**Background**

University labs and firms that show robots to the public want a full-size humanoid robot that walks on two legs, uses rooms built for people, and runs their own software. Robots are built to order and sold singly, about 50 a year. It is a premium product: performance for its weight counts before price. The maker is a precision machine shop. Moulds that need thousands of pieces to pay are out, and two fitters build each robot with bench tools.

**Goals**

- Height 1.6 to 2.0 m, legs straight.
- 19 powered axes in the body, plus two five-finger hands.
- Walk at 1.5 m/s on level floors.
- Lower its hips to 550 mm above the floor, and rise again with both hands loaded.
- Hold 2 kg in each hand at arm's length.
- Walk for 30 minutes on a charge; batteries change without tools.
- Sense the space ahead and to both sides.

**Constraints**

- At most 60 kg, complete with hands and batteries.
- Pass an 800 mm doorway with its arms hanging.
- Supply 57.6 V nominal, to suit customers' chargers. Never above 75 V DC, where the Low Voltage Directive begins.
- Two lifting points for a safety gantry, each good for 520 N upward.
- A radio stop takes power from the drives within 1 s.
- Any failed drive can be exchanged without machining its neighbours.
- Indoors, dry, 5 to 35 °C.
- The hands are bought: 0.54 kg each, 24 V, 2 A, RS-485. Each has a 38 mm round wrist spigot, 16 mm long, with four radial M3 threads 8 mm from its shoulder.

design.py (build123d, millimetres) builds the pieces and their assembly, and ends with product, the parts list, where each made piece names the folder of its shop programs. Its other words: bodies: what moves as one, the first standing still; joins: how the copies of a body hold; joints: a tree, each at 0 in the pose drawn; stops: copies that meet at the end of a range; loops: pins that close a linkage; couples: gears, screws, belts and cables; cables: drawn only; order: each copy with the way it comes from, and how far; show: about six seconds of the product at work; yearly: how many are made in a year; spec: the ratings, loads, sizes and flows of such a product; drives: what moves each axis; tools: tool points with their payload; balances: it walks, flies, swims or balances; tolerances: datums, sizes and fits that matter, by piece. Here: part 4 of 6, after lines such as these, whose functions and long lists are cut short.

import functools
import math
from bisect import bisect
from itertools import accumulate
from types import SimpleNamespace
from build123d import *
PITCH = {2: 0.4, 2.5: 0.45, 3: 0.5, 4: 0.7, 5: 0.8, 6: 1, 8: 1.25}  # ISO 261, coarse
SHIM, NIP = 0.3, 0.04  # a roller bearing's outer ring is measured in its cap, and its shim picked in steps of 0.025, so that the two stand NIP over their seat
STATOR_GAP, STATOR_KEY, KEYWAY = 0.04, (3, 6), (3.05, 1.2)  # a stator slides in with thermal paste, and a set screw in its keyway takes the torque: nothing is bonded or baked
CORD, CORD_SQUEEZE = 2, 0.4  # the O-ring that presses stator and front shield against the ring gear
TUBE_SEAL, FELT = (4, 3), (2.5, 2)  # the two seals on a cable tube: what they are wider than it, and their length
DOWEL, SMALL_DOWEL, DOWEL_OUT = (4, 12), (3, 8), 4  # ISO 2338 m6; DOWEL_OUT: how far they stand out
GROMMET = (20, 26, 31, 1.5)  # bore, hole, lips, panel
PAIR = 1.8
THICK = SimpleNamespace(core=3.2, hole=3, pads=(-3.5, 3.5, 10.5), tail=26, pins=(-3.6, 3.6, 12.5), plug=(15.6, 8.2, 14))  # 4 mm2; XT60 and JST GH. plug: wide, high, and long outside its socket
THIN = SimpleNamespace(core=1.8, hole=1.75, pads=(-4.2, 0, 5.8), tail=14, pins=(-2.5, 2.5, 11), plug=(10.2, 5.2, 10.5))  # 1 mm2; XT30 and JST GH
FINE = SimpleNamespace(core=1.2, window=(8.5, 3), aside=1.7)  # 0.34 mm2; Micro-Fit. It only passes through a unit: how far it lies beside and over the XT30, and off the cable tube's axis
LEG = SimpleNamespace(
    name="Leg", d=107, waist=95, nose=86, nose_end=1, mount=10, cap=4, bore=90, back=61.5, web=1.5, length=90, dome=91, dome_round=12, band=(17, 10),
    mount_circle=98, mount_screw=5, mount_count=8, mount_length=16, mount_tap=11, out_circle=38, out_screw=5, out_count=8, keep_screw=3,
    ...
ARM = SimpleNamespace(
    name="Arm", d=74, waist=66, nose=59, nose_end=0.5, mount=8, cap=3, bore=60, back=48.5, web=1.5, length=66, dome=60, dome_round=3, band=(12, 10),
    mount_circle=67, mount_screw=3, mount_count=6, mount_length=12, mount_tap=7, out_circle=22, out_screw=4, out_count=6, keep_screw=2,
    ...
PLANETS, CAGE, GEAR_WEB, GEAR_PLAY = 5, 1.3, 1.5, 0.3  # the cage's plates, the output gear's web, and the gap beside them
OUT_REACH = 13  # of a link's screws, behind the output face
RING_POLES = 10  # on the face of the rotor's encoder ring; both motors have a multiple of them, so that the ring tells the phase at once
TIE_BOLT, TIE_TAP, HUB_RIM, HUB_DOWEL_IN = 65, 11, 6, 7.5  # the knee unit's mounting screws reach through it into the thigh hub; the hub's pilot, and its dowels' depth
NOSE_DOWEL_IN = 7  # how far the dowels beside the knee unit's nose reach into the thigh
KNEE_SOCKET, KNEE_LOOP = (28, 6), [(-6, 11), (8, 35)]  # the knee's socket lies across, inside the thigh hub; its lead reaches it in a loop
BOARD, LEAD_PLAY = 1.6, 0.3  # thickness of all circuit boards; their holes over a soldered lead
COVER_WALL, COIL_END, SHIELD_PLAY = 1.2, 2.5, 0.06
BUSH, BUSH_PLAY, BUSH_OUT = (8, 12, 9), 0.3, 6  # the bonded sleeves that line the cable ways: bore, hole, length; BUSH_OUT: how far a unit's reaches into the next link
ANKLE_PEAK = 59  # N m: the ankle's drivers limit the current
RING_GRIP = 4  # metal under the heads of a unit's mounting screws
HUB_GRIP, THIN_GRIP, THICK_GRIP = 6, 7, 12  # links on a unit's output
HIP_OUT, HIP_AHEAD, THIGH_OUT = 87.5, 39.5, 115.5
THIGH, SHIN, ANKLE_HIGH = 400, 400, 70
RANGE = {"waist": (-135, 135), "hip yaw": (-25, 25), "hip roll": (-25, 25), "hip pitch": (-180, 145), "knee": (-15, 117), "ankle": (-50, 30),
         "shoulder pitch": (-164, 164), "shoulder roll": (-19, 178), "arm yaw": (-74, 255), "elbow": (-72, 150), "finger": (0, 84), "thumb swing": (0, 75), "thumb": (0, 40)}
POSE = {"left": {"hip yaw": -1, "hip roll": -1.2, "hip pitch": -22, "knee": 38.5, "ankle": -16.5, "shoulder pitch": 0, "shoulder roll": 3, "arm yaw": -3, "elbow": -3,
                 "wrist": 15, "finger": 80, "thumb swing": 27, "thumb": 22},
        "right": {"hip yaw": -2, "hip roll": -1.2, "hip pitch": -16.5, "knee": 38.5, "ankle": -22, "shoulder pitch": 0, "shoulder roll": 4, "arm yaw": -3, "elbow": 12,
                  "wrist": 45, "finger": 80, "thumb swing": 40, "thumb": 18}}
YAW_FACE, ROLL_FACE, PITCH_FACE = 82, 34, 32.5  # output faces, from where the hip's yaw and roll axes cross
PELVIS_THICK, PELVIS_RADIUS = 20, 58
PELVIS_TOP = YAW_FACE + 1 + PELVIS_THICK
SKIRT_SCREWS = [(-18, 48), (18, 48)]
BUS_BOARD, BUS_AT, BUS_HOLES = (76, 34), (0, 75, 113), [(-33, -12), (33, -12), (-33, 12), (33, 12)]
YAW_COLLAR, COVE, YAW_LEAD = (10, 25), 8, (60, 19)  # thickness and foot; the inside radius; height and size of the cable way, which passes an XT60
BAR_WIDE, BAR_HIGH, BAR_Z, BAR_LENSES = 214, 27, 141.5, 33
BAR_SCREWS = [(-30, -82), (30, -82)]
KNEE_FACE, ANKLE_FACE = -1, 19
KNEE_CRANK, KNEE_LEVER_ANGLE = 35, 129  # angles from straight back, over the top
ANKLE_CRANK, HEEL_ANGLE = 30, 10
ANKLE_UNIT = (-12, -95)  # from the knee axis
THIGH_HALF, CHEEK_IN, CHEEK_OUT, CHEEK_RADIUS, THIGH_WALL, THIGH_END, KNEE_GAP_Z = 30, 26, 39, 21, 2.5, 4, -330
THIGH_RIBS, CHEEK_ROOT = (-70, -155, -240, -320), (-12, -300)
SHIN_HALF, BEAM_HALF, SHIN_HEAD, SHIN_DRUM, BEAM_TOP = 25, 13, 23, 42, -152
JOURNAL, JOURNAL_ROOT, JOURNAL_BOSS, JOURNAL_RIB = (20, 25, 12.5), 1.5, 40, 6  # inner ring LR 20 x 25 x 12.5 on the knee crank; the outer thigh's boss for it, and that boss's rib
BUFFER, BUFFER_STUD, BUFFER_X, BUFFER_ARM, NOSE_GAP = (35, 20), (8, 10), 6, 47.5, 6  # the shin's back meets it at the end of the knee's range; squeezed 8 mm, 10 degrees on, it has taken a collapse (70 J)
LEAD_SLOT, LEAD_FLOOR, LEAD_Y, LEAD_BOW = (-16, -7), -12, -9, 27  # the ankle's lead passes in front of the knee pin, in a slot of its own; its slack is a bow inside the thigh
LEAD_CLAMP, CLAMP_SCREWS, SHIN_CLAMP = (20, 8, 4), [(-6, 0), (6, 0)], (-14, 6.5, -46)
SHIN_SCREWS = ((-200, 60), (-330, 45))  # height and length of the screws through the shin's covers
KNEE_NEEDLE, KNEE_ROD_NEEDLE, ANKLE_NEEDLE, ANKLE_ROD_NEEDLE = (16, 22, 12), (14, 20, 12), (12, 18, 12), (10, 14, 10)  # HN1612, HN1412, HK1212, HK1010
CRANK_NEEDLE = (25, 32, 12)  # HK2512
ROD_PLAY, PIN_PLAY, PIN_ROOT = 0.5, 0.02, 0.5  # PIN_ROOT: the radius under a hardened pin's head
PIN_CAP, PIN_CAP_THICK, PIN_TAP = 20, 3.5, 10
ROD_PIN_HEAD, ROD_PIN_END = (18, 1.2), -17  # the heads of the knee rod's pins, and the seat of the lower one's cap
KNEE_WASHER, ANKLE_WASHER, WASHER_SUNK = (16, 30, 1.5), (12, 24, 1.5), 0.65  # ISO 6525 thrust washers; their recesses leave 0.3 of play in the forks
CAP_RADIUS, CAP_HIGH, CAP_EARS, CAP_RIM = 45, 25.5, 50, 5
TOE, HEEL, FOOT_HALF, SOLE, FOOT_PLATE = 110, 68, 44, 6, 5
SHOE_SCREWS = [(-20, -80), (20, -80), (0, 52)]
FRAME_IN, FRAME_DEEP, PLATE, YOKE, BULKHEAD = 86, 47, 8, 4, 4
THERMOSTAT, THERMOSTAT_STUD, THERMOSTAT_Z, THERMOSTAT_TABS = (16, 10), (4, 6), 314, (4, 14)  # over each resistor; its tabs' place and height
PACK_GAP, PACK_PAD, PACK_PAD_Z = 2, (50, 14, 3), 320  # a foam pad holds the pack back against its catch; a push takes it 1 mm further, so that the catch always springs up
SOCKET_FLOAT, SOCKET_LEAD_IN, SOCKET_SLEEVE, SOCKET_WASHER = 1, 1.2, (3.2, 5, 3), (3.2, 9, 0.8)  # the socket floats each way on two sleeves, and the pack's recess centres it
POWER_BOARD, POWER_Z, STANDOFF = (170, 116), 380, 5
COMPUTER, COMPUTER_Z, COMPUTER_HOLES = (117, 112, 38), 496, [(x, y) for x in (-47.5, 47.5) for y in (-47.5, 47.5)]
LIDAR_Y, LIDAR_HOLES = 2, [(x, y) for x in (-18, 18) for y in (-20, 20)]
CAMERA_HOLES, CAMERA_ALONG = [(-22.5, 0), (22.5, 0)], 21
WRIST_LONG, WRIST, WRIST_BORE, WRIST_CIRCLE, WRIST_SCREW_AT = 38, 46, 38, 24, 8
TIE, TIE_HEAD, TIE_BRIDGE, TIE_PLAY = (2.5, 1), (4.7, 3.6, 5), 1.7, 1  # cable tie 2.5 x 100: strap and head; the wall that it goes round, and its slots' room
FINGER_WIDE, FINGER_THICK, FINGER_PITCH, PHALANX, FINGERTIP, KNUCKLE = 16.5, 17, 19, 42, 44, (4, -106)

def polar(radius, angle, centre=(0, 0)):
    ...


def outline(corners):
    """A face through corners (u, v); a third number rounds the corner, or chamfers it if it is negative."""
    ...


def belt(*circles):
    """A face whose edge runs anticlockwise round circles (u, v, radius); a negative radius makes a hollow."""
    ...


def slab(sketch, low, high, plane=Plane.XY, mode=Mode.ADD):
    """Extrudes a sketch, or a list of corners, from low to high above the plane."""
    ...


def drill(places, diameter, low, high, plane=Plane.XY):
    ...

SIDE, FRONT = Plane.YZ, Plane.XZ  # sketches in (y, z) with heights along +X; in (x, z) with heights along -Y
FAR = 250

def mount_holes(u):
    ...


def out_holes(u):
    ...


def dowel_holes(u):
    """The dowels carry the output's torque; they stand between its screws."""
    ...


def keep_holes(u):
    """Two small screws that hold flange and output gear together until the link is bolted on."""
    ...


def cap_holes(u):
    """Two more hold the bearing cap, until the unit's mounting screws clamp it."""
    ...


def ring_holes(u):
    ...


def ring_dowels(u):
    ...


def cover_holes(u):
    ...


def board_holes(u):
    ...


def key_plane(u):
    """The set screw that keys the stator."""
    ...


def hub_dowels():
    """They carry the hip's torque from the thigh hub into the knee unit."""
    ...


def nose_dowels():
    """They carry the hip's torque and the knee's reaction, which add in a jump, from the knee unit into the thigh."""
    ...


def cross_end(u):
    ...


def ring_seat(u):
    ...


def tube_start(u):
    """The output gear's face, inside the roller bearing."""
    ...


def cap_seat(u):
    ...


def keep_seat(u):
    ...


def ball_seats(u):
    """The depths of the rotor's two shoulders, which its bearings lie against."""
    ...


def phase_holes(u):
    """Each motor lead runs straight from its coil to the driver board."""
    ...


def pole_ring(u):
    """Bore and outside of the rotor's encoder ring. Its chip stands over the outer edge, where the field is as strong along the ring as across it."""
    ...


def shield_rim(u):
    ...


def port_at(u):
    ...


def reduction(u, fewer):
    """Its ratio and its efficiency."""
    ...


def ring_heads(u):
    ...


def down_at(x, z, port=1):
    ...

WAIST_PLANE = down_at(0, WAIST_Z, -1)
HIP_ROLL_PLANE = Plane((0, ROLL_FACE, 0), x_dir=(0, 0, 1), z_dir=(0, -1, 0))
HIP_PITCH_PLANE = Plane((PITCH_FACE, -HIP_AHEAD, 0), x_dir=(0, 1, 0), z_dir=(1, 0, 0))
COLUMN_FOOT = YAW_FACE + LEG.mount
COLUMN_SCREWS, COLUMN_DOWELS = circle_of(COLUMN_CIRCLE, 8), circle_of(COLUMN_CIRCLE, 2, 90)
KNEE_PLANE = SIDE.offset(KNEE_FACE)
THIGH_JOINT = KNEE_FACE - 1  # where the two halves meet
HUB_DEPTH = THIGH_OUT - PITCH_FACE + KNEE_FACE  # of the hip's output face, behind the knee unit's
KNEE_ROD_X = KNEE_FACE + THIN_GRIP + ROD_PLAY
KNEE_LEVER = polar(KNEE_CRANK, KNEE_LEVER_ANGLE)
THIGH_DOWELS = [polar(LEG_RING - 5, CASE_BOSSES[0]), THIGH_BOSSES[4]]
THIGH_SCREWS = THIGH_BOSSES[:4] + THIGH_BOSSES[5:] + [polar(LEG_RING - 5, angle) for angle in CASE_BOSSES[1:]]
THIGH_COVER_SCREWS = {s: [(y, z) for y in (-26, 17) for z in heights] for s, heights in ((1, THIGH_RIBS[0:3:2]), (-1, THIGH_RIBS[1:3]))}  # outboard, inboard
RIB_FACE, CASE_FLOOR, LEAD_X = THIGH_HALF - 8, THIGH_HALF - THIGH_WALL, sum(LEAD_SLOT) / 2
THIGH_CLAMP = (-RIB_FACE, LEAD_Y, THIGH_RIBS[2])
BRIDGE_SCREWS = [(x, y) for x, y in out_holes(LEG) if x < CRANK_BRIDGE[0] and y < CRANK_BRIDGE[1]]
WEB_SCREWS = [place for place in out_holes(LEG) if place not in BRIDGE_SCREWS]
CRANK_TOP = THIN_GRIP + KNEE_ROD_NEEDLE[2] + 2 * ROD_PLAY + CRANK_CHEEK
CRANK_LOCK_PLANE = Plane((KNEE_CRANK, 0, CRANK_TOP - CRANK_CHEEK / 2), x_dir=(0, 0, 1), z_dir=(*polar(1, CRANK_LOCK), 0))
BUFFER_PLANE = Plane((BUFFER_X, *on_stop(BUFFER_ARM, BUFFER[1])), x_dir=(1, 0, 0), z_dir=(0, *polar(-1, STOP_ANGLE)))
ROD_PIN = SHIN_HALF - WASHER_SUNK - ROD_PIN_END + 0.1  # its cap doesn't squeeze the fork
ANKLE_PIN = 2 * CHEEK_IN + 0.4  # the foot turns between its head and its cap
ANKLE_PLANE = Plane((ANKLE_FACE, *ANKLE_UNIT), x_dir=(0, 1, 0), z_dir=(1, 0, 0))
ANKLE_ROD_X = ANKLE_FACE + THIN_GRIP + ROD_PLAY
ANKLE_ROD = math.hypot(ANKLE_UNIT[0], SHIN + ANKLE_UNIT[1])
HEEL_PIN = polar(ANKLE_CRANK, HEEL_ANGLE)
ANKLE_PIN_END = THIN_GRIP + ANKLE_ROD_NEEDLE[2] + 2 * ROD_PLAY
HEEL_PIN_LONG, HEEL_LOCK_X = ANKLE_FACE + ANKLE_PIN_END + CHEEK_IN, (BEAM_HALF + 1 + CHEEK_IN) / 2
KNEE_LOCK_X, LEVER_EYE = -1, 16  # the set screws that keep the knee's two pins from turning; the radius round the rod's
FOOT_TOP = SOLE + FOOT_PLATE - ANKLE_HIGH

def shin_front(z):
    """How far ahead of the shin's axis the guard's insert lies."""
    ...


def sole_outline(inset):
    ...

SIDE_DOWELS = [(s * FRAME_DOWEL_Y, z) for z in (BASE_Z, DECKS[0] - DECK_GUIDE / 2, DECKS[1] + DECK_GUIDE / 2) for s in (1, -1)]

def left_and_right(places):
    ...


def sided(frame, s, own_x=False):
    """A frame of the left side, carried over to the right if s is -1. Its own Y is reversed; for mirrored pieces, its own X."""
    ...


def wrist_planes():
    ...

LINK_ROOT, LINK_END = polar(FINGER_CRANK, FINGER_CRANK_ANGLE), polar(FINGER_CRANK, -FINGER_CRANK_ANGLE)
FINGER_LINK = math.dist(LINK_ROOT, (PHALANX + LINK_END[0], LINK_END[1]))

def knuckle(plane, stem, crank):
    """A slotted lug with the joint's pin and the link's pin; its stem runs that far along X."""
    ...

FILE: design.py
def make_fingertip():
    with BuildPart() as part:
        slab([(10, -8), (FINGERTIP, -4, 5), (FINGERTIP, 7, 5), (10, 7)], 0.5 - FINGER_WIDE / 2, FINGER_WIDE / 2 - 0.5)
        fillet(part.edges().filter_by(Axis.Z, reverse=True).filter_by_position(Axis.X, 11, FAR), 4)
        knuckle(Plane.XY, 12, LINK_END)
    return part.part


def make_finger_link():
    with BuildPart() as part:
        slab(belt((0, 0, 1.8), (FINGER_LINK, 0, 1.8)), -1.3, 1.3)
        drill([(0, 0), (FINGER_LINK, 0)], 1.6, -2, 2)
    return part.part


# ================================================================ where everything goes, and in which order
PLACES, PIECES, BODIES = {}, {}, {"pelvis": []}
JOINS, JOINTS, STOPS, COUPLES, LOOPS, DRIVES, CABLES, ORDER = [], [], [], [], [], [], [], []
BLACK, SILVER, GRAPHITE = "#1d1e20 anodised aluminium", "#9aa1a8 paint", "#2e3134 paint"
SCREW_KINDS = {"ISO4762": "Cap screw", "ISO7380": "Button screw", "ISO10642": "Countersunk screw", "ISO4026": "Set screw"}
UP, DOWN, FLIP = (0, 0, 1), (0, 0, -1), Rot(180, 0, 0)


def made(name, material, finish):
    PIECES[name] = {"folder": name.lower().replace(" ", "_"), "material": material, "finish": finish}


def bought(name, what, material, finish, grams, threads=()):
    PIECES[name] = {"bought": what, "material": material, "finish": finish, "grams": grams, **({"threads": list(threads)} if threads else {})}


def tapped(places, d, mouth, end, plane=Plane.XY):
    return [{"male": False, "d": d, "pitch": PITCH[d], "from": point(plane.location, u, v, mouth), "to": point(plane.location, u, v, end)} for u, v in places]


def point(frame, x=0, y=0, z=0):
    return [round(v, 4) for v in (frame * Pos(x, y, z)).position]


def way(frame, direction):
    return [round(v, 6) for v in (frame * Pos(*direction)).position - frame.position]


def copy(name, at, link):
    PLACES.setdefault(name, []).append(at)
    BODIES.setdefault(link, []).append(f"{name}-{len(PLACES[name])}")
    return BODIES[link][-1]


def step(copies, frame, direction, travel, steps=ORDER):
    steps.append({"put": copies, "from": way(frame, direction), "travel": travel} if steps else {"put": copies})
    return copies


def fit(name, at, link, direction, travel, steps=ORDER):
    """One copy, which comes from that direction of its own frame."""
    return step([copy(name, at, link)], at, direction, travel, steps)[0]


def screws(standard, d, length, frame, places, head, link, steps=ORDER, toward=-1, sunk=2):
    """Screws whose heads bear at height head of the frame, and whose shanks point toward its -Z or +Z; sunk: how deep they lie."""
    name = f"{SCREW_KINDS[standard]} M{d}x{length}"
    PIECES[name] = {"bought": f"{standard} M{d}x{length}", "finish": "blackened steel"}
    turned = FLIP if toward > 0 else Pos()
    return step([copy(name, frame * Pos(u, v, head) * turned, link) for u, v in places], frame, (0, 0, -toward), length + sunk, steps)


def hinge(name, on, moves, frame, axis=UP, span=None, now=0):
    JOINTS.append({"name": name, "type": "hinge", "on": on, "moves": moves, "at": point(frame), "axis": way(frame, axis),
                   **({"range": [round(end - now, 2) for end in span]} if span else {})})


for u in (LEG, ARM):
    for piece in ("housing", "bearing cap", "output flange", "cable tube", "front shield", "rear shield", "rotor shaft", "unit cover"):
        made(f"{u.name} {piece}", "aluminium 6061-T6" if piece in ("cable tube", "unit cover") else "aluminium 7075-T6", BLACK if piece in ("housing", "bearing cap", "unit cover") else "aluminium")
    made(f"{u.name} driver board", "FR4", "green")
    for k, side in enumerate(("outer", "inner")):
        bought(f"{u.name} roller bearing {side}", "crossed roller bearing {} x {} x {}, one-piece rings, preloaded by its seat".format(*u.cross), "bearing steel", "ground steel", u.cross_grams[k])
        bought(f"{u.name} rotor bearing {side}", "sealed ball bearing {} x {} x {}".format(*u.ball), "bearing steel", "ground steel", round(u.ball[0] / 7 - 0.5 * k, 1))
    bought(f"{u.name} stator", u.motor, "laminated silicon steel and copper", "copper", u.motor_grams[0])
    bought(f"{u.name} magnet ring", u.motor, "steel ring with neodymium magnets", "nickel", u.motor_grams[1])
    bought(f"{u.name} lip seal", f"lip seal {u.flange} x {u.seal} NBR, turned to size", "rubber NBR", "black rubber", round(u.seal / 25))
    bought(f"{u.name} thermal pad", "self-adhesive thermal gap pad 3 mm, 6 W/mK, die-cut", "silicone", "grey rubber", round(u.board / 11, 1))
    bought(f"{u.name} tube seal", f"sealing ring G {u.tube[1]} x {u.tube[1] + TUBE_SEAL[0]} x {TUBE_SEAL[1]} NBR, one lip", "rubber NBR", "black rubber", round(u.tube[1] / 16, 1))
    bought(f"{u.name} felt ring", f"self-adhesive felt ring {u.tube[1]} x {u.tube[1] + FELT[0]} x {FELT[1]}", "felt", "grey felt", 0.05)
    PIECES[f"{u.name} stator ring"] = {"bought": f"ORING {u.bore - 2 * CORD}x{CORD}", "material": "rubber FKM"}
    made(f"{u.name} bearing shim", "stainless steel 304", "bright steel")
    made(f"{u.name} output bush", "PA12", "black plastic")
    made(f"{u.name} board bush", "PA12", "black plastic")
    bought(f"{u.name} rotor encoder ring", f"encoder ring magnet {pole_ring(u)[0]} x {pole_ring(u)[1]}, {RING_POLES} poles on its face, on a hub of bore {u.ball[0]}", "bonded neodymium", "nickel", round(u.code / 4))
    bought(f"{u.name} output encoder ring", f"reflective absolute code disc {u.code} for an optical encoder, bore {u.tube[1]}", "glass", "chrome", round(u.code**2 / 500, 1))
    bought(f"{u.name} dowel", f"hardened dowel pin {u.dowel} m6 x {u.dowel_long}, steel", "hardened steel, 60 HRC", "ground steel", round(u.dowel**2 * u.dowel_long / 162, 1))
made("Knee housing", "aluminium 7075-T6", BLACK)
made("Knee driver board", "FR4", "green")
bought("Leg grommet", f"rubber grommet {GROMMET[1]} x {GROMMET[0]}, {GROMMET[3]} mm panel", "rubber EPDM", "black rubber", 2)
# The four reducers (40.8, 62.2, 50 and 24.3 to 1): unit, the teeth that the planets' step has fewer, and the joint's peak torque (N m) and speed (rad/s).
# The knee's driver holds the rod to 12 kN: full peak from 20 to 80 degrees, 170 N m at the ends of the range
GEARS = {"Hip": (LEG, 3, 220, 23), "Knee": (LEG, 2, 360, 14), "Shoulder": (ARM, 2, 75, 9), "Elbow": (ARM, 4, 40, 20)}
for kind, (u, fewer, *_) in GEARS.items():
    ends = -tube_start(u), -cross_end(u) - GEAR_WEB
    threads = tapped(out_holes(u), u.out_screw, *ends) + tapped(keep_holes(u), u.keep_screw, *ends)
    reducer = f"compound planetary reducer set {u.bore}, {reduction(u, fewer)[0]:.1f}:1, module {u.module}, {PLANETS} stepped planets, hollow sun"
    for piece, grams in zip(("ring gear", "output gear", "planet carrier", "sun gear"), u.gear_grams):
        bought(f"{kind} {piece}", reducer, "case-hardened steel", "steel", grams, threads if "output" in piece else ())


def drive_unit(joint, kind, at, fixed, moving, turned, sense=1, works=None, peak=None):
    """Builds a unit aside. at: its housing's frame; turned: its output's; sense: +1 if the joint's axis is the unit's +Z;
    works: the axis that its crank works, if it has one."""
    u, fewer, most, speed = GEARS[kind]
    (ratio, efficiency), steps, rotor, n = reduction(u, fewer), [], f"{joint} rotor", u.name
    own = kind if kind == "Knee" else n
    put = lambda name, link, direction, frame=at, to=steps: fit(name, frame, link, direction, u.length, to)
    case = put(f"{own} housing", fixed, UP)
    dowels(at, ring_dowels(u), -ring_seat(u), case, fixed, steps, -1, u.ring_dowel)
    low = Pos(0, 0, -cross_end(u))
    put(f"{n} bearing shim", fixed, UP, at * low * Pos(0, 0, -SHIM))
    aside = group(f"{joint} nose")
    cap = put(f"{n} bearing cap", fixed, UP, to=aside)
    race, _ = step([copy(f"{n} roller bearing outer", at * low, fixed), copy(f"{n} roller bearing inner", turned * low, moving)], at, DOWN, u.length, aside)
    step([f"@{joint} nose"], at, UP, u.length, steps)
    screws("ISO4762", u.board_screw, round(2 * u.board_screw + 1), at, cap_holes(u), -cap_seat(u), fixed, steps)
    aside = group(f"{joint} output")
    gear = put(f"{kind} output gear", moving, UP, turned, aside)
    pins = step([copy(f"{n} dowel", turned * Pos(x, y, u.dowel_out - u.dowel_long), moving) for x, y in dowel_holes(u)], at, UP, u.dowel_long, aside)
    tube = put(f"{n} cable tube", moving, DOWN, turned, aside)
    step([f"@{joint} output"], at, DOWN, u.length, steps)
    flange = put(f"{n} output flange", moving, UP, turned)
    screws("ISO4762", u.keep_screw, 8, turned, keep_holes(u), -keep_seat(u), moving, steps)
    seal = put(f"{n} lip seal", fixed, UP)
    bush = put(f"{n} output bush", moving, UP, turned)
    carrier = put(f"{kind} planet carrier", moving, DOWN, turned)
    put(f"{kind} ring gear", fixed, DOWN)
    screws("ISO4762", u.ring_screw, u.ring_length, at, ring_holes(u), -ring_heads(u), fixed, steps, 1, u.back - u.gear_end)
    put(f"{n} front shield", fixed, DOWN)
    stator = put(f"{n} stator", fixed, DOWN)
    screws("ISO4026", *STATOR_KEY, at * key_plane(u).location, [(0, 0)], u.bore / 2 - KEYWAY[1] + STATOR_KEY[1], fixed, steps, sunk=5)
    put(f"{n} stator ring", fixed, DOWN, at * Pos(0, 0, (CORD - CORD_SQUEEZE) / 2 - shield_rim(u)))
    aside = group(rotor)
    bearing = lambda depth, direction: step([copy(f"{n} rotor bearing {side}", at * Pos(0, 0, -depth), link) for side, link in (("outer", fixed), ("inner", rotor))], at, direction, u.length, aside)
    shaft = put(f"{n} rotor shaft", rotor, DOWN, to=aside)
    first, second = bearing(ball_seats(u)[0], UP), bearing(ball_seats(u)[1] + u.ball[2], DOWN)
    sun = put(f"{kind} sun gear", rotor, UP, to=aside)
    magnets = put(f"{n} magnet ring", rotor, DOWN, to=aside)
    wiper = put(f"{n} tube seal", rotor, DOWN, to=aside)
    step(["@" + rotor], at, DOWN, u.length, steps)
    rear = put(f"{n} rear shield", fixed, DOWN)
    pad = put(f"{n} thermal pad", fixed, DOWN)
    fast, slow = put(f"{n} rotor encoder ring", rotor, DOWN), put(f"{n} output encoder ring", moving, DOWN, turned)
    aside = group(f"{joint} driver")
    board = put(f"{own} driver board", fixed, UP, at * Pos(0, 0, -u.board_at) * Rot(0, 180, 0), aside)
    felt = put(f"{n} felt ring", fixed, UP, at * Pos(0, 0, -u.board_at), aside)
    step([f"@{joint} driver"], at, DOWN, u.length, steps)
    screws("ISO4762", u.board_screw, round(2 * u.board_screw + 1), at, board_holes(u), -u.board_at - BOARD, fixed, steps, 1)
    liner = put(f"{n} board bush", fixed, DOWN)  # now the bare ends of the lead to the next unit go up the tube and are soldered to the board
    if kind == "Knee":  # the thigh hub is its cover
        screws("ISO4762", u.cover_screw, 8, at, cover_holes(u), -u.back - u.web, fixed, steps, 1)
        for places, end, direction in ((hub_dowels(), -u.back - u.web - HUB_DOWEL_IN, DOWN), (nose_dowels(), NOSE_DOWEL_IN - u.mount - u.dowel_long, UP)):
            for pin in step([copy("Leg dowel", at * Pos(x, y, end), fixed) for x, y in places], at, direction, u.dowel_long, steps):
                JOINS.append([pin, case, "press"])
    else:
        cover = put("Waist cover" if joint == "waist" else f"{n} unit cover", fixed, DOWN)
        screws("ISO4762", u.cover_screw, round(4 * u.cover_screw - 2), at, cover_holes(u), -u.back - u.web - 2, fixed, steps, 1)
    if joint == "waist":
        JOINS.append([put("Leg grommet", fixed, UP, at * Pos(0, 0, -u.length) * FLIP), cover, "snap"])
    JOINS.extend([[seal, cap, "press"], [bush, flange, "glue"], [liner, board, "glue"], [pad, rear, "glue"], [tube, gear, "press"], [race, cap, "press"], [wiper, shaft, "press"], [felt, board, "glue"], [magnets, shaft, "glue"],
                  [sun, shaft, "press"], [fast, shaft, "glue"], [slow, tube, "glue"], [first[1], shaft, "press"], [second[1], shaft, "press"], *[[pin, gear, "press"] for pin in pins]])
    ORDER.append({"group": joint, "steps": steps})
    for x, y in phase_holes(u):
        cable(u.phase, *[(fixed, at, (x, y, -depth), DOWN) for depth in (u.stack_at + u.stack + COIL_END, u.board_at)], finish="copper")
    hinge(rotor, fixed, rotor, at, (0, 0, sense))
    COUPLES.append({"follows": rotor, "drive": joint, "ratio": round(ratio, 1), "between": [sun, carrier], "unit": True})
    rated, given = (math.floor(torque * ratio * efficiency) for torque in u.motor_torque)
    DRIVES.append({"joint": works or joint, "by": [stator, magnets], "rated": rated, "peak": min(given, peak or most), "speed": round(math.degrees(speed)), "brake": False})
    return SimpleNamespace(u=u, at=at, turned=turned, fixed=fixed, moving=moving, group=["@" + joint], steps=steps)


def mount_screws(unit, steps=ORDER, length=None):
    u = unit.u
    screws("ISO4762", u.mount_screw, length or u.mount_length, unit.at, mount_holes(u), RING_GRIP - u.mount, unit.fixed, steps, sunk=25)


def mount(unit, aside=None):
    """The unit goes nose first into its ring: straight, or from that side of its own frame before the last stretch."""
    if aside:
        ORDER.append({"put": unit.group, "path": [way(unit.at, (0, 0, -unit.u.mount - 8)), way(unit.at, aside)]})
    else:
        step(unit.group, unit.at, DOWN, unit.u.length + 30)
    mount_screws(unit)


def bolt_output(unit, grip, standard="ISO4762"):
    """The next link's screws pass through the output flange into the output gear."""
    screws(standard, unit.u.out_screw, 5 * math.ceil((grip + OUT_REACH) / 5), unit.turned, out_holes(unit.u), grip, unit.moving)


def dowels(frame, places, face, host, link, steps=ORDER, out=1, size=DOWEL):
    """Dowels pressed into the face at that height of the frame; they stand out toward its +Z or -Z."""
    name, low = "Locating dowel" if size == DOWEL else "Small dowel", face + (DOWEL_OUT - size[1] if out > 0 else -DOWEL_OUT)
    for pin in step([copy(name, frame * Pos(u, v, low), link) for u, v in places], frame, (0, 0, out), size[1] + 13, steps):
        JOINS.append([pin, host, "press"])


def group(name):
    ORDER.append({"group": name, "steps": []})
    return ORDER[-1]["steps"]


def inserts(frame, places, mouth, host, link, steps, toward=-1):
    turned = FLIP if toward > 0 else Pos()
    for insert in step([copy("Threaded insert", frame * Pos(u, v, mouth) * turned, link) for u, v in places], frame, (0, 0, -toward), 8, steps):
        JOINS.append([insert, host, "press"])


def tapping_screws(frame, places, head, link, steps, toward=-1):
    turned = FLIP if toward > 0 else Pos()
    step([copy("Tapping screw", frame * Pos(u, v, head) * turned, link) for u, v in places], frame, (0, 0, -toward), 11, steps)


def needles(kind, frame, host, link, pin_link, direction, steps=ORDER):
    cup, _ = step([copy(f"{kind} needle cup", frame, link), copy(f"{kind} needle set", frame, pin_link)], frame, direction, 16, steps)
    JOINS.append([cup, host, "press"])


def bushed(frame, host, link, direction=UP):
    JOINS.append([fit("Cable bush", frame, link, direction, BUSH[2] + 4), host, "glue"])


def cable(d, *stations, finish="black rubber"):
    """stations: (link, frame, point, direction)."""
    CABLES.append({"d": d, "finish": finish, "through": [[link, point(frame, *at), way(frame, heading)] for link, frame, at, heading in stations]})


def riding(link, frame, s=1):
    """Gives a link's stations, as for the left side."""
    return lambda x, y, z, heading: (link, sided(frame, s, own_x=True), (s * x, y, z), (s * heading[0], *heading[1:]))


def strands(wire):
    """Where each strand of a lead lies, across it."""
    return -(wire.core + PAIR) / 2, (wire.core - PAIR) / 2, wire.core


def lead(wire, starts, *stations, to):
    """starts, to: each strand's own first and last stations. Between them the three lie side by side; a station's fifth entry turns them that way."""
    where = lambda station: Vector(*point(station[1], *station[2]))
    across, runs = where(to[1][0]) - where(to[0][0]), [[], [], []]
    for link, frame, at, heading, *turned in stations[::-1]:
        along, across = Vector(*way(frame, heading)).normalized(), Vector(*way(frame, *turned)) if turned else across
        across = (across - along * across.dot(along)).normalized()
        for run, aside in zip(runs, strands(wire)):
            run.insert(0, (link, Pos(across * aside) * frame, at, heading))
    for d, first, run, last in zip((wire.core, wire.core, PAIR), starts, runs, to):
        cable(d, *first, *run, *last)


def into(unit):
    """The last stretch of a lead: its plugs, in the cover's window."""
    u = unit.u
    plugs = [(port_at(u), u.lead.plug[2])] * 2 + [(u.board_at + BOARD + 2, 8)]
    return [[(unit.fixed, unit.at, (u.socket + out, y, -depth), (-1, 0, 0)) for out in (long, 0)] for y, (depth, long) in zip(u.lead.pins, plugs)]


def out_of(unit, wire):
    """The first stretch of a lead: from its joints on the driver board, which are potted in silicone, in an arch to the cable tube."""
    top, at = -unit.u.board_at - BOARD, lambda *station: (unit.fixed, unit.at, *station)
    return [[at((-wire.tail, pad, top), DOWN), at((-wire.tail / 2, (pad + y) / 2, top - wire.tail / 2), (wire.tail, y - pad, 0)), at((0, y, top), UP), at((0, y, top + 5), UP)]
            for pad, y in zip(wire.pads, strands(wire))]


def passing(unit, turned):
    """A fine lead's way into a unit: through the cover's window, over the sockets, and into the cable tube beside the unit's own lead. turned: the side (+1, -1) of its pair."""
    u, (y, over) = unit.u, FINE.window
    top, high = -u.board_at - BOARD, -port_at(u) - over
    stations = [((u.dome / 2, y, high), (-1, 0, 0)), ((u.socket, y, high), (-1, 0, 0)), ((9, 2.5, high - 2), (-1, -0.35, 0)), ((FINE.aside, 0, top), UP), ((FINE.aside, 0, top + 5), UP)]
    return [(unit.fixed, unit.at, *station, (0, turned, 0)) for station in stations]


def on_axis(unit, z, aside=0):
    return (unit.moving, unit.turned, (aside, 0, z), UP)


# ---------------------------------------------------------------- the pieces
for name in ("Pelvis plate", "Pelvis column", "Hip yaw bracket", "Hip roll bracket", "Thigh hub", "Knee rod", "Ankle rod", "Foot", "Arm yaw bracket", "Wrist adapter",
             "Shoulder seat", "Pin cap", *[f"{side} {piece}" for side in ("Left", "Right") for piece in ("inner thigh", "outer thigh", "knee crank", "shin", "shoulder bracket", "upper arm", "forearm")]):
    made(name, "aluminium 7075-T6", BLACK)

for name in ("Torso base", "Side plate", "Battery deck", "Top plate", "Shoulder yoke", "Bulkhead", "Neck post"):
    made(name, "aluminium 6061-T6", "aluminium")
for name in ("Front skirt", "Rear skirt", "Belly shell", "Service hatch", "Upper back shell", "Lower back shell", "Collar", "Ankle drive cap", "Shoe",
             *[f"{side} {piece}" for side in ("Left", "Right") for piece in ("shoulder front cap", "shoulder rear cap")]):
    made(name, "PA12", SILVER)
THIGH_HALVES = [f"{side} thigh {half}" for side in ("Left", "Right") for half in ("front", "rear")]
for name in ("Chest shell", *[f"{half} cover" for half in THIGH_HALVES]):
    made(name, "ABS", SILVER)
for name in ("Chest rib", "Speaker baffle", *[f"{half} liner" for half in THIGH_HALVES]):
    made(name, "PA12", "grey plastic")
for name in ("Shin guard", "Calf cover", "Forearm sleeve", "Left upper arm sleeve", "Right upper arm sleeve"):
    made(name, "PA12", GRAPHITE)
for name in ("Knee crank pin", "Ankle crank", "Knee pin", "Knee rod pin", "Ankle pin", "Ankle rod pin"):
    made(name, "case-hardening steel 16MnCr5", "blackened steel")
made("Waist cover", "aluminium 6061-T6", BLACK)
made("Head shell", "PA12", "#0e1013 paint")
made("Visor", "PC", "#0e1013 plastic")  # smoked: black to the eye, clear to the lidar's and the camera's infrared
made("Head frame", "aluminium 5052-H32", "aluminium")
made("Cable bush", "PA12", "black plastic")
made("Lead clamp", "PA12", "black plastic")
made("Sole", "rubber NR", "black rubber")
made("Power board", "FR4", "green")
made("Bus board", "FR4", "green")
PIECES["Threaded insert"] = {"bought": "INSERT M3x4"}
PIECES["Tapping screw"] = {"bought": "TAPPING 2.9x9.5"}
PIECES["Locating dowel"] = {"bought": "ISO2338 {}x{}".format(*DOWEL)}
PIECES["Small dowel"] = {"bought": "ISO2338 {}x{}".format(*SMALL_DOWEL)}
PIECES["Thin nut"] = {"bought": "ISO4035 M8"}
PIECES["Hatch magnet"] = {"bought": "MAGNET 6x3"}
for kind, (d, big, wide), masses in (("Knee", KNEE_NEEDLE, (6.6, 6.4)), ("Knee rod", KNEE_ROD_NEEDLE, (5.8, 5.7)), ("Crank", CRANK_NEEDLE, (10, 10)),
                                     ("Ankle", ANKLE_NEEDLE, (5.5, 4.5)), ("Ankle rod", ANKLE_ROD_NEEDLE, (2.3, 1.8))):
    for piece, grams in zip(("cup", "set"), masses):
        bought(f"{kind} needle {piece}", f"{'full-complement' if 'Knee' in kind else 'caged'} needle roller bearing {d} x {big} x {wide}", "bearing steel 100Cr6", "bright steel", grams)
for kind, sizes, grams in (("Knee", KNEE_WASHER, 6), ("Ankle", ANKLE_WASHER, 4)):
    bought(f"{kind} thrust washer", "thrust washer {} x {} x {}, PTFE on bronze".format(*sizes), "phosphor bronze", "bronze", grams)
bought("Crank inner ring", "needle bearing inner ring LR {} x {} x {}".format(*JOURNAL), "bearing steel 100Cr6", "ground steel", 16)
bought("Knee buffer", "buffer {} x {}, polyurethane 95 Shore A on a steel plate with stud M{} x {}".format(*BUFFER, *BUFFER_STUD), "polyurethane rubber", "black rubber", 38,
       [{"male": True, "d": BUFFER_STUD[0], "pitch": PITCH[BUFFER_STUD[0]], "from": [0, 0, 0], "to": [0, 0, -BUFFER_STUD[1]]}])
bought("Brake resistor", "wirewound resistor 3.3 ohm in an aluminium case, HS50", "aluminium", "#b8963c anodised aluminium", 32)
bought("Brake thermostat", f"bimetal thermostat, opens at 70 C, gold contacts, on a stud M{THERMOSTAT_STUD[0]}", "phenolic and brass", "black plastic", 6,
       [{"male": True, "d": THERMOSTAT_STUD[0], "pitch": PITCH[THERMOSTAT_STUD[0]], "from": [0, 0, 0], "to": [0, 0, -THERMOSTAT_STUD[1]]}])
bought("Socket sleeve", "spacer sleeve {} x {} x {}".format(*SOCKET_SLEEVE), "brass", "nickel", 0.3)
bought("Socket washer", "large or penny washer ISO7093 M3, {1} x {2}, zinc steel".format(*SOCKET_WASHER), "steel", "zinc steel", 0.35)
bought("Pack pad", "self-adhesive foam pad {} x {} x {}, EPDM".format(*PACK_PAD), "foam", "black rubber", 0.4)
bought("Cable tie", f"cable tie {TIE[0]} x 100, nylon, 80 N", "PA66", "black plastic", 0.3)
PIECES["Cable tie"]["flexible"] = True
bought("Board spacer", f"spacer sleeve 3.2 x 6 x {STANDOFF}", "PA6", "white plastic", 0.2)
bought("Lifting eye", "eye bolt DIN580 M8, 140 kg", "steel C15E", "blackened steel", 50, [{"male": True, "d": 8, "pitch": PITCH[8], "from": [0, 0, 0], "to": [0, 0, -13]}])
bought("Battery pack", "lithium-ion battery pack 16S2P 57.6 V 7.5 Ah 432 Wh, 70 A peak, with protection, thermistor, power switch, latch, and a management board for parallel use, RS-485", "PC-ABS V0", "#2e3134 plastic", 2600)
bought("Battery socket", "floating blind-mate battery connector 80 A with signal pins", "PA6-GF30 V0", "black plastic", 18)
bought("Computer", "single-board computer 19 V 45 W with heat sink and fan", "aluminium", BLACK, 450, tapped(COMPUTER_HOLES, 4, 0, -9))
bought("Inertial unit", "inertial sensor module 5 V 0.3 W, RS-485", "aluminium", "#b03020 paint", 25)
bought("Radio receiver", "radio receiver module for the hand controller, with a stop contact that opens when the link is lost, 5 V 0.5 W", "ABS", "black plastic", 30)
bought("Lidar", "3D lidar 360 x 59 degrees, 12 V 6.5 W, Ethernet", "aluminium", BLACK, 265, tapped(LIDAR_HOLES, 3, 0, -6))
bought("Head camera", "depth camera 90 x 25 x 25, USB 5 V 2 W", "aluminium", "aluminium", 72, tapped(CAMERA_HOLES, 3, 0, -6))
bought("Chest camera", "depth camera 124 wide in a hooded case, USB 5 V 2.5 W", "aluminium", SILVER, 110)
bought("Chest camera glass", PIECES["Chest camera"]["bought"], "glass", "#0e1013 plastic", 15)
bought("Stereo camera", "stereo camera bar 214 wide, USB 5 V 2 W", "aluminium", "#15181c plastic", 170, tapped(BAR_SCREWS, 3, BAR_Z - BAR_HIGH / 2, BAR_Z - 5))
bought("Camera lens", PIECES["Stereo camera"]["bought"], "glass", "chrome", 2)
bought("Status display", "status display module 30 x 15, 5 V 0.2 W", "PC", "#0e1013 plastic", 8)
bought("Speaker", "speaker 36 mm, 8 ohm 2 W", "steel", "black plastic", 22)
bought("Service ports", "panel socket module, RJ45 and two USB A", "ABS", "black plastic", 25)
HAND = "five-finger hand, 12 joints, six lead screw linear actuators, 24 V 2 A, RS-485"
for name, finish, grams in (("Thumb base", "black plastic", 20), ("Finger phalanx", "white plastic", 13), ("Fingertip", "white plastic", 10), ("Finger link", "black plastic", 1)):
    bought(name, HAND, "aluminium", finish, grams)
for name in ("Left palm", "Right palm"):
    bought(name, HAND, "aluminium", "white plastic", 400,
           [t for plane in wrist_planes() for t in tapped([(0, 0)], 3, WRIST_BORE / 2, WRIST_BORE / 2 - 7, Plane(FRONT.location * plane.location))])

# ---------------------------------------------------------------- the pose
SIDES, FINGERS = {"left": 1, "right": -1}, ("index", "middle", "ring", "little")
AHEAD, BEHIND = (0, -1, 0), (0, 1, 0)


def leg_frames(pelvis, q):
    """The frames of a leg's links, worked out as for the left side."""
    yaw = pelvis * Pos(HIP_OUT, 0, 0) * Rot(0, 0, q["hip yaw"])
    roll = yaw * Rot(0, -q["hip roll"], 0)
    thigh = roll * Pos(THIGH_OUT, -HIP_AHEAD, 0) * Rot(q["hip pitch"], 0, 0)
    shin = thigh * Pos(0, 0, -THIGH) * Rot(q["knee"], 0, 0)
    return yaw, roll, thigh, shin, shin * Pos(0, 0, -SHIN) * Rot(q["ankle"], 0, 0)


PELVIS = Pos(0, 0, -min(point(leg_frames(Pos(), q)[-1], v.X, v.Y, -ANKLE_HIGH)[2] for q in POSE.values() for v in outline(sole_outline(0)).vertices()))
ON_FRONT, ON_SIDE = PELVIS * FRONT.location, PELVIS * SIDE.location
UNITS = {}


def joint_unit(side, axis, kind, at, turned, fixed, moving, sense=1):
    """An axis that a unit drives directly; at and turned are given as for the left side."""
    s, name = SIDES[side], f"{side} {axis}"
    hinge(name, fixed, moving, sided(at, s), (0, 0, s * sense), RANGE[axis], POSE[side][axis])
    UNITS[name] = drive_unit(name, kind, sided(at, s), fixed, moving, sided(turned, s), s * sense)
    return UNITS[name]


def capped(frame, link, steps=ORDER, sunk=0):
    """The cap and screw on a pin's end, which lies at the frame's origin."""
    fit("Pin cap", frame, link, UP, 6 + sunk, steps)
    screws("ISO10642", 5, 10, frame, [(0, 0)], PIN_CAP_THICK, link, steps, sunk=2 + sunk)


def clamped(frame, link):
    fit("Lead clamp", frame, link, UP, 25)
    screws("ISO4762", 3, 10, frame, CLAMP_SCREWS, LEAD_CLAMP[2], link, sunk=20)


def build_pelvis():
    plate = fit("Pelvis plate", PELVIS, "pelvis", UP, 0)
    for side, q in POSE.items():
        mount(joint_unit(side, "hip yaw", "Hip", PELVIS * down_at(HIP_OUT, YAW_FACE).location, leg_frames(PELVIS, q)[0] * down_at(0, YAW_FACE).location, "pelvis", f"{side} hip yaw link", -1))
    for pin in step([copy("Locating dowel", PELVIS * Pos(x, y, COLUMN_FOOT - 7), "pelvis") for x, y in COLUMN_DOWELS], PELVIS, UP, 25):
        JOINS.append([pin, plate, "press"])
    fit("Pelvis column", PELVIS, "pelvis", UP, 90)
    screws("ISO4762", 4, 20, PELVIS, COLUMN_SCREWS, YAW_FACE + 1, "pelvis", toward=1)
    at = PELVIS * WAIST_PLANE.location
    hinge("waist", "pelvis", "torso", at, DOWN, RANGE["waist"])
    UNITS["waist"] = waist = drive_unit("waist", "Hip", at, "torso", "pelvis", at)
    base = fit("Torso base", PELVIS, "torso", DOWN, 20, waist.steps)
    for s in (1, -1):
        dowels(ON_SIDE, SIDE_DOWELS[:2], s * FRAME_IN, base, "torso", waist.steps, s)
    mount_screws(waist, waist.steps)
    step(waist.group, PELVIS, UP, 20)
    bolt_output(waist, THIN_GRIP)


def build_skirts():
    """They slide in under the finished torso, and are screwed from below."""
    steps = group("front skirt")
    inserts(PELVIS, [(x, -y) for x, y in SKIRT_SCREWS], PELVIS_TOP, fit("Front skirt", PELVIS, "pelvis", UP, 0, steps), "pelvis", steps, 1)
    bar, *lenses = step([copy("Stereo camera", PELVIS, "pelvis"), *[copy("Camera lens", ON_FRONT * Pos(s * BAR_LENSES, BAR_Z, 102), "pelvis") for s in (1, -1)]], PELVIS, AHEAD, 45, steps)
    JOINS.extend([lens, bar, "glue"] for lens in lenses)  # as sold
    screws("ISO4762", 3, 10, PELVIS, BAR_SCREWS, BAR_Z - BAR_HIGH / 2 - 4, "pelvis", steps, 1)
    steps = group("rear skirt")
    inserts(PELVIS, SKIRT_SCREWS, PELVIS_TOP, fit("Rear skirt", PELVIS, "pelvis", UP, 0, steps), "pelvis", steps, 1)
    fit("Bus board", PELVIS * Pos(*BUS_AT), "pelvis", UP, 70, steps)
    tapping_screws(PELVIS * Pos(*BUS_AT), BUS_HOLES, BOARD, "pelvis", steps)
    for name, s in (("front", -1), ("rear", 1)):
        step([f"@{name} skirt"], PELVIS, (0, s, 0), 80)
        screws("ISO4762", 3, 25, PELVIS, [(x, s * y) for x, y in SKIRT_SCREWS], PELVIS_TOP - PELVIS_THICK, "pelvis", toward=1)


def build_leg(side):
    s, q, Side = SIDES[side], POSE[side], side.title()
    yaw, roll, thigh, shin, foot = leg_frames(PELVIS, q)
    yaw_link, roll_link, thigh_link, shin_link, foot_link = (f"{side} {name}" for name in ("hip yaw link", "hip roll link", "thigh", "shin", "foot"))
    own = lambda frame: sided(frame, s, own_x=True)
    across = lambda frame, x, y=0, z=0: sided(frame * Pos(x, y, z) * SIDE.location, s)  # a frame whose Z points outboard
    spots = lambda places: [(u, s * v) for u, v in places]
    outboard = (s, 0, 0)

    # hip
    yaw_unit = UNITS[f"{side} hip yaw"]
    fit("Hip yaw bracket", own(yaw), yaw_link, DOWN, 20)
    bolt_output(yaw_unit, THICK_GRIP)
    roll_unit = joint_unit(side, "hip roll", "Hip", yaw * HIP_ROLL_PLANE.location, roll * HIP_ROLL_PLANE.location, yaw_link, roll_link)
    mount(roll_unit)
    fit("Hip roll bracket", own(roll) * Rot(0, 90 - 90 * s, 0), roll_link, AHEAD, 20)
    bolt_output(roll_unit, THICK_GRIP)
    hip_face = Pos(KNEE_FACE - HUB_DEPTH, 0, 0) * SIDE.location
    pitch_unit = joint_unit(side, "hip pitch", "Hip", roll * HIP_PITCH_PLANE.location * Rot(0, 0, 45), thigh * hip_face, roll_link, thigh_link)
    mount(pitch_unit, (*polar(150, s * 135), 0))
    fit("Thigh hub", across(thigh, KNEE_FACE), thigh_link, UP, 20)
    bolt_output(pitch_unit, HUB_GRIP, "ISO10642")

    # knee: crank, rod and shin make a parallelogram
    crank_link, rod_link = f"{side} knee crank", f"{side} knee rod"
    web = thigh * KNEE_PLANE.location * Rot(0, 0, KNEE_LEVER_ANGLE + q["knee"])
    eye = polar(KNEE_CRANK, KNEE_LEVER_ANGLE + q["knee"])
    hinge(f"{side} knee", thigh_link, shin_link, own(shin), (1, 0, 0), RANGE["knee"], q["knee"])
    hinge(crank_link, thigh_link, crank_link, own(thigh), (1, 0, 0))
    hinge(rod_link, crank_link, rod_link, own(thigh * Pos(KNEE_ROD_X + 6, *eye)), (1, 0, 0))
    LOOPS.append({"between": [rod_link, shin_link], "at": point(own(shin * Pos(KNEE_ROD_X + 6, *KNEE_LEVER))), "axis": way(own(shin), (1, 0, 0))})
    knee_unit = drive_unit(crank_link, "Knee", across(thigh, KNEE_FACE), thigh_link, crank_link, sided(web, s), s, f"{side} knee")
    step(knee_unit.group, knee_unit.at, UP, 30)  # it is plugged first, in front of the hub; the lead's slack then lies in a loop on the hub's floor
    halves = []
    for half, x, direction in (("inner", -CHEEK_IN - KNEE_NEEDLE[2], UP), ("outer", CHEEK_IN, DOWN)):
        steps = group(f"{side} {half} thigh")
        halves.append(fit(f"{Side} {half} thigh", own(thigh), thigh_link, UP, 0, steps))
        needles("Knee", across(shin, x), halves[-1], thigh_link, shin_link, direction, steps)
    needles("Crank", across(thigh, CASE_FLOOR), halves[1], thigh_link, crank_link, DOWN, steps)
    buffer = fit("Knee buffer", sided(thigh * BUFFER_PLANE.location, s), thigh_link, UP, BUFFER_STUD[1] + 2, steps)
    step([f"@{side} inner thigh"], own(thigh), outboard, 45)
    mount_screws(knee_unit, length=TIE_BOLT)
    steps = group(f"{side} knee fork")
    fork = fit(f"{Side} knee crank", own(web), crank_link, UP, 0, steps)
    JOINS.append([fit("Crank inner ring", knee_unit.turned * Pos(0, 0, CRANK_TOP + JOURNAL_ROOT), crank_link, UP, 15, steps), fork, "press"])
    step([f"@{side} knee fork"], knee_unit.turned, UP, 10)
    screws("ISO10642", LEG.out_screw, 20, knee_unit.turned, spots(WEB_SCREWS), THIN_GRIP, crank_link, sunk=CRANK_TOP)
    screws("ISO10642", LEG.out_screw, 40, knee_unit.turned, spots(BRIDGE_SCREWS), CRANK_TOP, crank_link)
    steps = group(rod_link)
    wide = KNEE_ROD_NEEDLE[2]
    rod = fit("Knee rod", own(thigh * Pos(KNEE_ROD_X + wide / 2, *eye)) * SIDE.location * Pos(0, 0, -wide / 2), rod_link, UP, 0, steps)
    needles("Knee rod", across(thigh, KNEE_ROD_X, *eye), rod, rod_link, crank_link, (0, 0, s), steps)
    needles("Knee rod", across(shin, KNEE_ROD_X, *KNEE_LEVER), rod, rod_link, shin_link, (0, 0, s), steps)
    steps = group(shin_link)
    bone = fit(f"{Side} shin", own(shin), shin_link, UP, 0, steps)
    for turned in (Pos(), FLIP):
        for kind, frame, half in (("Knee", shin, SHIN_HALF), ("Ankle", foot, BEAM_HALF)):
            JOINS.append([fit(f"{kind} thrust washer", across(frame, 0) * turned * Pos(0, 0, half - WASHER_SUNK), shin_link, UP, 5, steps), bone, "glue"])
    step(["@" + rod_link], own(thigh), UP, 50, steps)
    fit("Knee rod pin", across(shin, SHIN_HALF - WASHER_SUNK, *KNEE_LEVER), shin_link, UP, 55, steps)
    capped(across(shin, SHIN_HALF - WASHER_SUNK - ROD_PIN, *KNEE_LEVER) * FLIP, shin_link, steps, SHIN_HALF + ROD_PIN_END)
    screws("ISO4026", 4, 5, own(shin) * FRONT.location, [(s * KNEE_LOCK_X, KNEE_LEVER[1])], 5 + (KNEE_ROD_NEEDLE[0] - PIN_PLAY) / 2 - KNEE_LEVER[0], shin_link, steps, sunk=6)
    bushed(own(thigh * Pos(LEAD_X, LEAD_Y, KNEE_GAP_Z)), halves[0], thigh_link)  # it was put on the ankle's lead before that was soldered
    clamped(across(thigh, *THIGH_CLAMP), thigh_link)
    ORDER.append({"put": ["@" + shin_link], "path": [way(own(thigh), (0, 0, -50)), way(own(thigh), (60 * s, 0, 0))]})
    STOPS.append({"joint": f"{side} knee", "at": RANGE["knee"][1] - q["knee"], "between": [bone, buffer]})
    fit("Knee crank pin", knee_unit.turned * Pos(KNEE_CRANK, 0, CRANK_TOP), crank_link, UP, 30)
    screws("ISO4026", 3, 6, sided(web * CRANK_LOCK_PLANE.location, s), [(0, 0)], 6 + (KNEE_ROD_NEEDLE[0] - PIN_PLAY) / 2, crank_link)
    for pin in step([copy("Locating dowel", across(thigh, THIGH_JOINT - 7, y, z), thigh_link) for y, z in THIGH_DOWELS], own(thigh), outboard, 12):
        JOINS.append([pin, halves[0], "press"])
    step([f"@{side} outer thigh"], own(thigh), outboard, 40)
    screws("ISO4762", 4, 35, across(thigh, 0), spots(THIGH_SCREWS), THIGH_HALF - 5, thigh_link)
    fit("Knee pin", across(shin, CHEEK_OUT + 0.2), shin_link, UP, 80)  # the lead lies in its slot by now
    capped(across(shin, -CHEEK_OUT - 0.2) * FLIP, shin_link)
    screws("ISO4026", 5, 12, own(shin) * FRONT.location, [(s * KNEE_LOCK_X, 0)], -12 - (KNEE_NEEDLE[0] - PIN_PLAY) / 2, shin_link, toward=1)

    # ankle: a second parallelogram, to the heel
    crank_link, rod_link = f"{side} ankle crank", f"{side} ankle rod"
    web = shin * ANKLE_PLANE.location * Rot(0, 0, HEEL_ANGLE + q["ankle"])
    eye = polar(ANKLE_CRANK, HEEL_ANGLE + q["ankle"], ANKLE_UNIT)
    hinge(f"{side} ankle", shin_link, foot_link, own(foot), (1, 0, 0), RANGE["ankle"], q["ankle"])
    hinge(crank_link, shin_link, crank_link, own(shin * Pos(ANKLE_FACE, *ANKLE_UNIT)), (1, 0, 0))
    hinge(rod_link, crank_link, rod_link, own(shin * Pos(ANKLE_ROD_X + 4, *eye)), (1, 0, 0))
    LOOPS.append({"between": [rod_link, foot_link], "at": point(own(foot * Pos(ANKLE_ROD_X + 4, *HEEL_PIN))), "axis": way(own(foot), (1, 0, 0))})
    ankle_unit = drive_unit(crank_link, "Shoulder", sided(shin * ANKLE_PLANE.location * Rot(0, 0, 60), s), shin_link, crank_link, sided(web, s), s, f"{side} ankle", ANKLE_PEAK)
    mount(ankle_unit)
    clamped(across(shin, *SHIN_CLAMP) * FLIP, shin_link)
    fit("Ankle crank", ankle_unit.turned, crank_link, UP, 15)
    bolt_output(ankle_unit, THIN_GRIP, "ISO10642")
    steps = group(foot_link)
    shoe = fit("Shoe", own(foot), foot_link, UP, 0, steps)
    inserts(own(foot), SHOE_SCREWS, FOOT_TOP, shoe, foot_link, steps, 1)
    frame = fit("Foot", own(foot), foot_link, DOWN, 90, steps)
    for turned in (Pos(), FLIP):  # the press stops on the lug's outer face
        needles("Ankle", across(foot, 0) * turned * Pos(0, 0, CHEEK_IN - ANKLE_NEEDLE[2]), frame, foot_link, shin_link, UP, steps)
    screws("ISO10642", 3, 10, own(foot), SHOE_SCREWS, SOLE - ANKLE_HIGH, foot_link, steps, 1)
    JOINS.append([fit("Sole", own(foot) * Pos(0, 0, -ANKLE_HIGH), foot_link, DOWN, 10, steps), frame, "glue"])
    step(["@" + foot_link], own(foot), DOWN, 50)
    fit("Ankle pin", across(foot, ANKLE_PIN / 2), shin_link, UP, 56)
    capped(across(foot, -ANKLE_PIN / 2) * FLIP, shin_link)
    screws("ISO4026", 4, 5, own(shin) * FRONT.location, [(0, -SHIN)], -5 - (ANKLE_NEEDLE[0] - PIN_PLAY) / 2, shin_link, toward=1, sunk=6)
    steps = group(rod_link)
    lean = math.degrees(math.asin(-ANKLE_UNIT[0] / ANKLE_ROD))
    wide = ANKLE_ROD_NEEDLE[2]
    rod = fit("Ankle rod", own(shin * Pos(ANKLE_ROD_X + wide / 2, *eye) * Rot(lean, 0, 0)) * SIDE.location * Pos(0, 0, -wide / 2), rod_link, UP, 0, steps)
    needles("Ankle rod", across(shin, ANKLE_ROD_X, *eye), rod, rod_link, crank_link, UP, steps)
    needles("Ankle rod", across(foot, ANKLE_ROD_X, *HEEL_PIN), rod, rod_link, foot_link, UP, steps)
    step(["@" + rod_link], own(shin), outboard, 30)
    capped(ankle_unit.turned * Pos(ANKLE_CRANK, 0, ANKLE_PIN_END), crank_link)
    fit("Ankle rod pin", across(foot, ANKLE_FACE + ANKLE_PIN_END, *HEEL_PIN), foot_link, UP, 68)
    capped(across(foot, -CHEEK_IN, *HEEL_PIN) * FLIP, foot_link)
    screws("ISO4026", 4, 5, own(foot) * FRONT.location, left_and_right([(HEEL_LOCK_X, HEEL_PIN[1])]), -5 - (ANKLE_ROD_NEEDLE[0] - PIN_PLAY) / 2 - HEEL_PIN[0], foot_link, toward=1)

    # covers
    steps = group(f"{side} shin guard")
    guard = fit("Shin guard", own(shin), shin_link, UP, 0, steps)
    for z, _ in SHIN_SCREWS:
        inserts(own(shin) * FRONT.location, [(0, z)], shin_front(z), guard, shin_link, steps, 1)
    step([f"@{side} shin guard"], own(shin), AHEAD, 60)
    fit("Calf cover", own(shin), shin_link, BEHIND, 50)
    for z, length in SHIN_SCREWS:
        screws("ISO4762", 3, length, own(shin) * FRONT.location, [(0, z)], shin_front(z) + 4 - length, shin_link, toward=1)
    for at in (across(shin, SHIN_HALF, *ANKLE_UNIT), across(shin, -SHIN_HALF, *ANKLE_UNIT) * FLIP):
        fit("Ankle drive cap", at, shin_link, UP, 30)
        screws("ISO7380", 3, 8, at, [(0, CAP_EARS), (0, -CAP_EARS)], 2, shin_link, sunk=60)
    for half, direction in (("front", AHEAD), ("rear", BEHIND)):
        steps = group(f"{side} thigh {half}")
        cover = fit(f"{Side} thigh {half} cover", own(thigh), thigh_link, UP, 0, steps)
        JOINS.append([fit(f"{Side} thigh {half} liner", own(thigh), thigh_link, (0, -direction[1], 0), 75, steps), cover, "glue"])
        step([f"@{side} thigh {half}"], own(thigh), direction, 80)
    for face, places in THIGH_COVER_SCREWS.items():
        screws("ISO4762", 3, 10, across(thigh, 0), spots(places), face * (THIGH_HALF + 3), thigh_link, toward=-face, sunk=60)

    # the leg's chain of leads
    on = functools.partial(riding, s=s)
    hips, on_yaw, on_roll, on_thigh, on_shin = on("pelvis", PELVIS), on(yaw_link, yaw), on(roll_link, roll), on(thigh_link, thigh), on(shin_link, shin)
    lead(THICK, plugged(hips, bus_plug, "leg", THICK, UP), hips(42, BUS_AT[1], 160, (1, 0, 0)), hips(66, BUS_AT[1], 156, (1, 0, -0.2)), to=into(yaw_unit))
    lead(THICK, out_of(yaw_unit, THICK), on_axis(yaw_unit, BUSH_OUT), on_yaw(0, 16, YAW_LEAD[0], BEHIND), on_yaw(0, 58, YAW_LEAD[0], BEHIND),
         on_yaw(0, ROLL_FACE + port_at(LEG) - 18, 68, BEHIND), to=into(roll_unit))
    lead(THICK, out_of(roll_unit, THICK), on_axis(roll_unit, 3), (*on_roll(0, 14, 17, UP), (1, 0, 0)), on_roll(-23, 8, 47, (-1, 0, 0)), to=into(pitch_unit))
    (x, y), floor = KNEE_SOCKET, HUB_GRIP - HUB_DEPTH + 5.5
    in_hub = lambda *station: (thigh_link, knee_unit.at, *station)
    lead(THICK, out_of(pitch_unit, THICK), on_axis(pitch_unit, -3), in_hub((*KNEE_LOOP[0], floor), (*KNEE_LOOP[0], 0)), in_hub((*KNEE_LOOP[1], floor), (1, 0, 0)),
         to=[[in_hub((x - aside, y + out, -port_at(LEG)), AHEAD) for out in (long, 0)] for aside, long in zip(THICK.pins, (11, 11, 3))])
    under = lambda on, clamp, side: [(*on(clamp[0] + side * THIN.core / 2, clamp[1], clamp[2] + k * LEAD_CLAMP[1] / 2, DOWN), (0, -s, 0)) for k in (2, -1)]
    flat = lambda station: (*station, (-1, 0, 0))
    out = lambda r: flat(on_thigh(KNEE_ROD_X + 6, *polar(r, 280), (0, *polar(1, 280))))
    straight, wrap = 180 + RANGE["knee"][0], -LEAD_FLOOR - 1
    lead(THIN, out_of(knee_unit, THIN), on_axis(knee_unit, 3), out(11), out(45), on_thigh(-8, 4, -150, (-0.2, -0.1, -1)), *under(on_thigh, THIGH_CLAMP, 1),
         on_thigh(-16, LEAD_Y - LEAD_BOW, sum(THIGH_RIBS[2:]) / 2, DOWN), *[flat(on_thigh(LEAD_X, LEAD_Y, KNEE_GAP_Z + up, DOWN)) for up in (BUSH[2], 0)],
         *[flat(on_thigh(LEAD_X, *polar(up, straight - 90, polar(wrap, straight, (0, -THIGH))), heading)) for up, heading in ((42, DOWN), (0, (0, *polar(1, straight + 90))))],
         flat(on_shin(LEAD_X, -wrap, -1, DOWN)), flat(on_shin(LEAD_X, -4, -19, (0, 0.6, -1))), *under(on_shin, SHIN_CLAMP, -1),
         on_shin(-SHIN_HALF - 2, *polar(41.5, 60, ANKLE_UNIT), (-1, 0, 0)), to=into(ankle_unit))
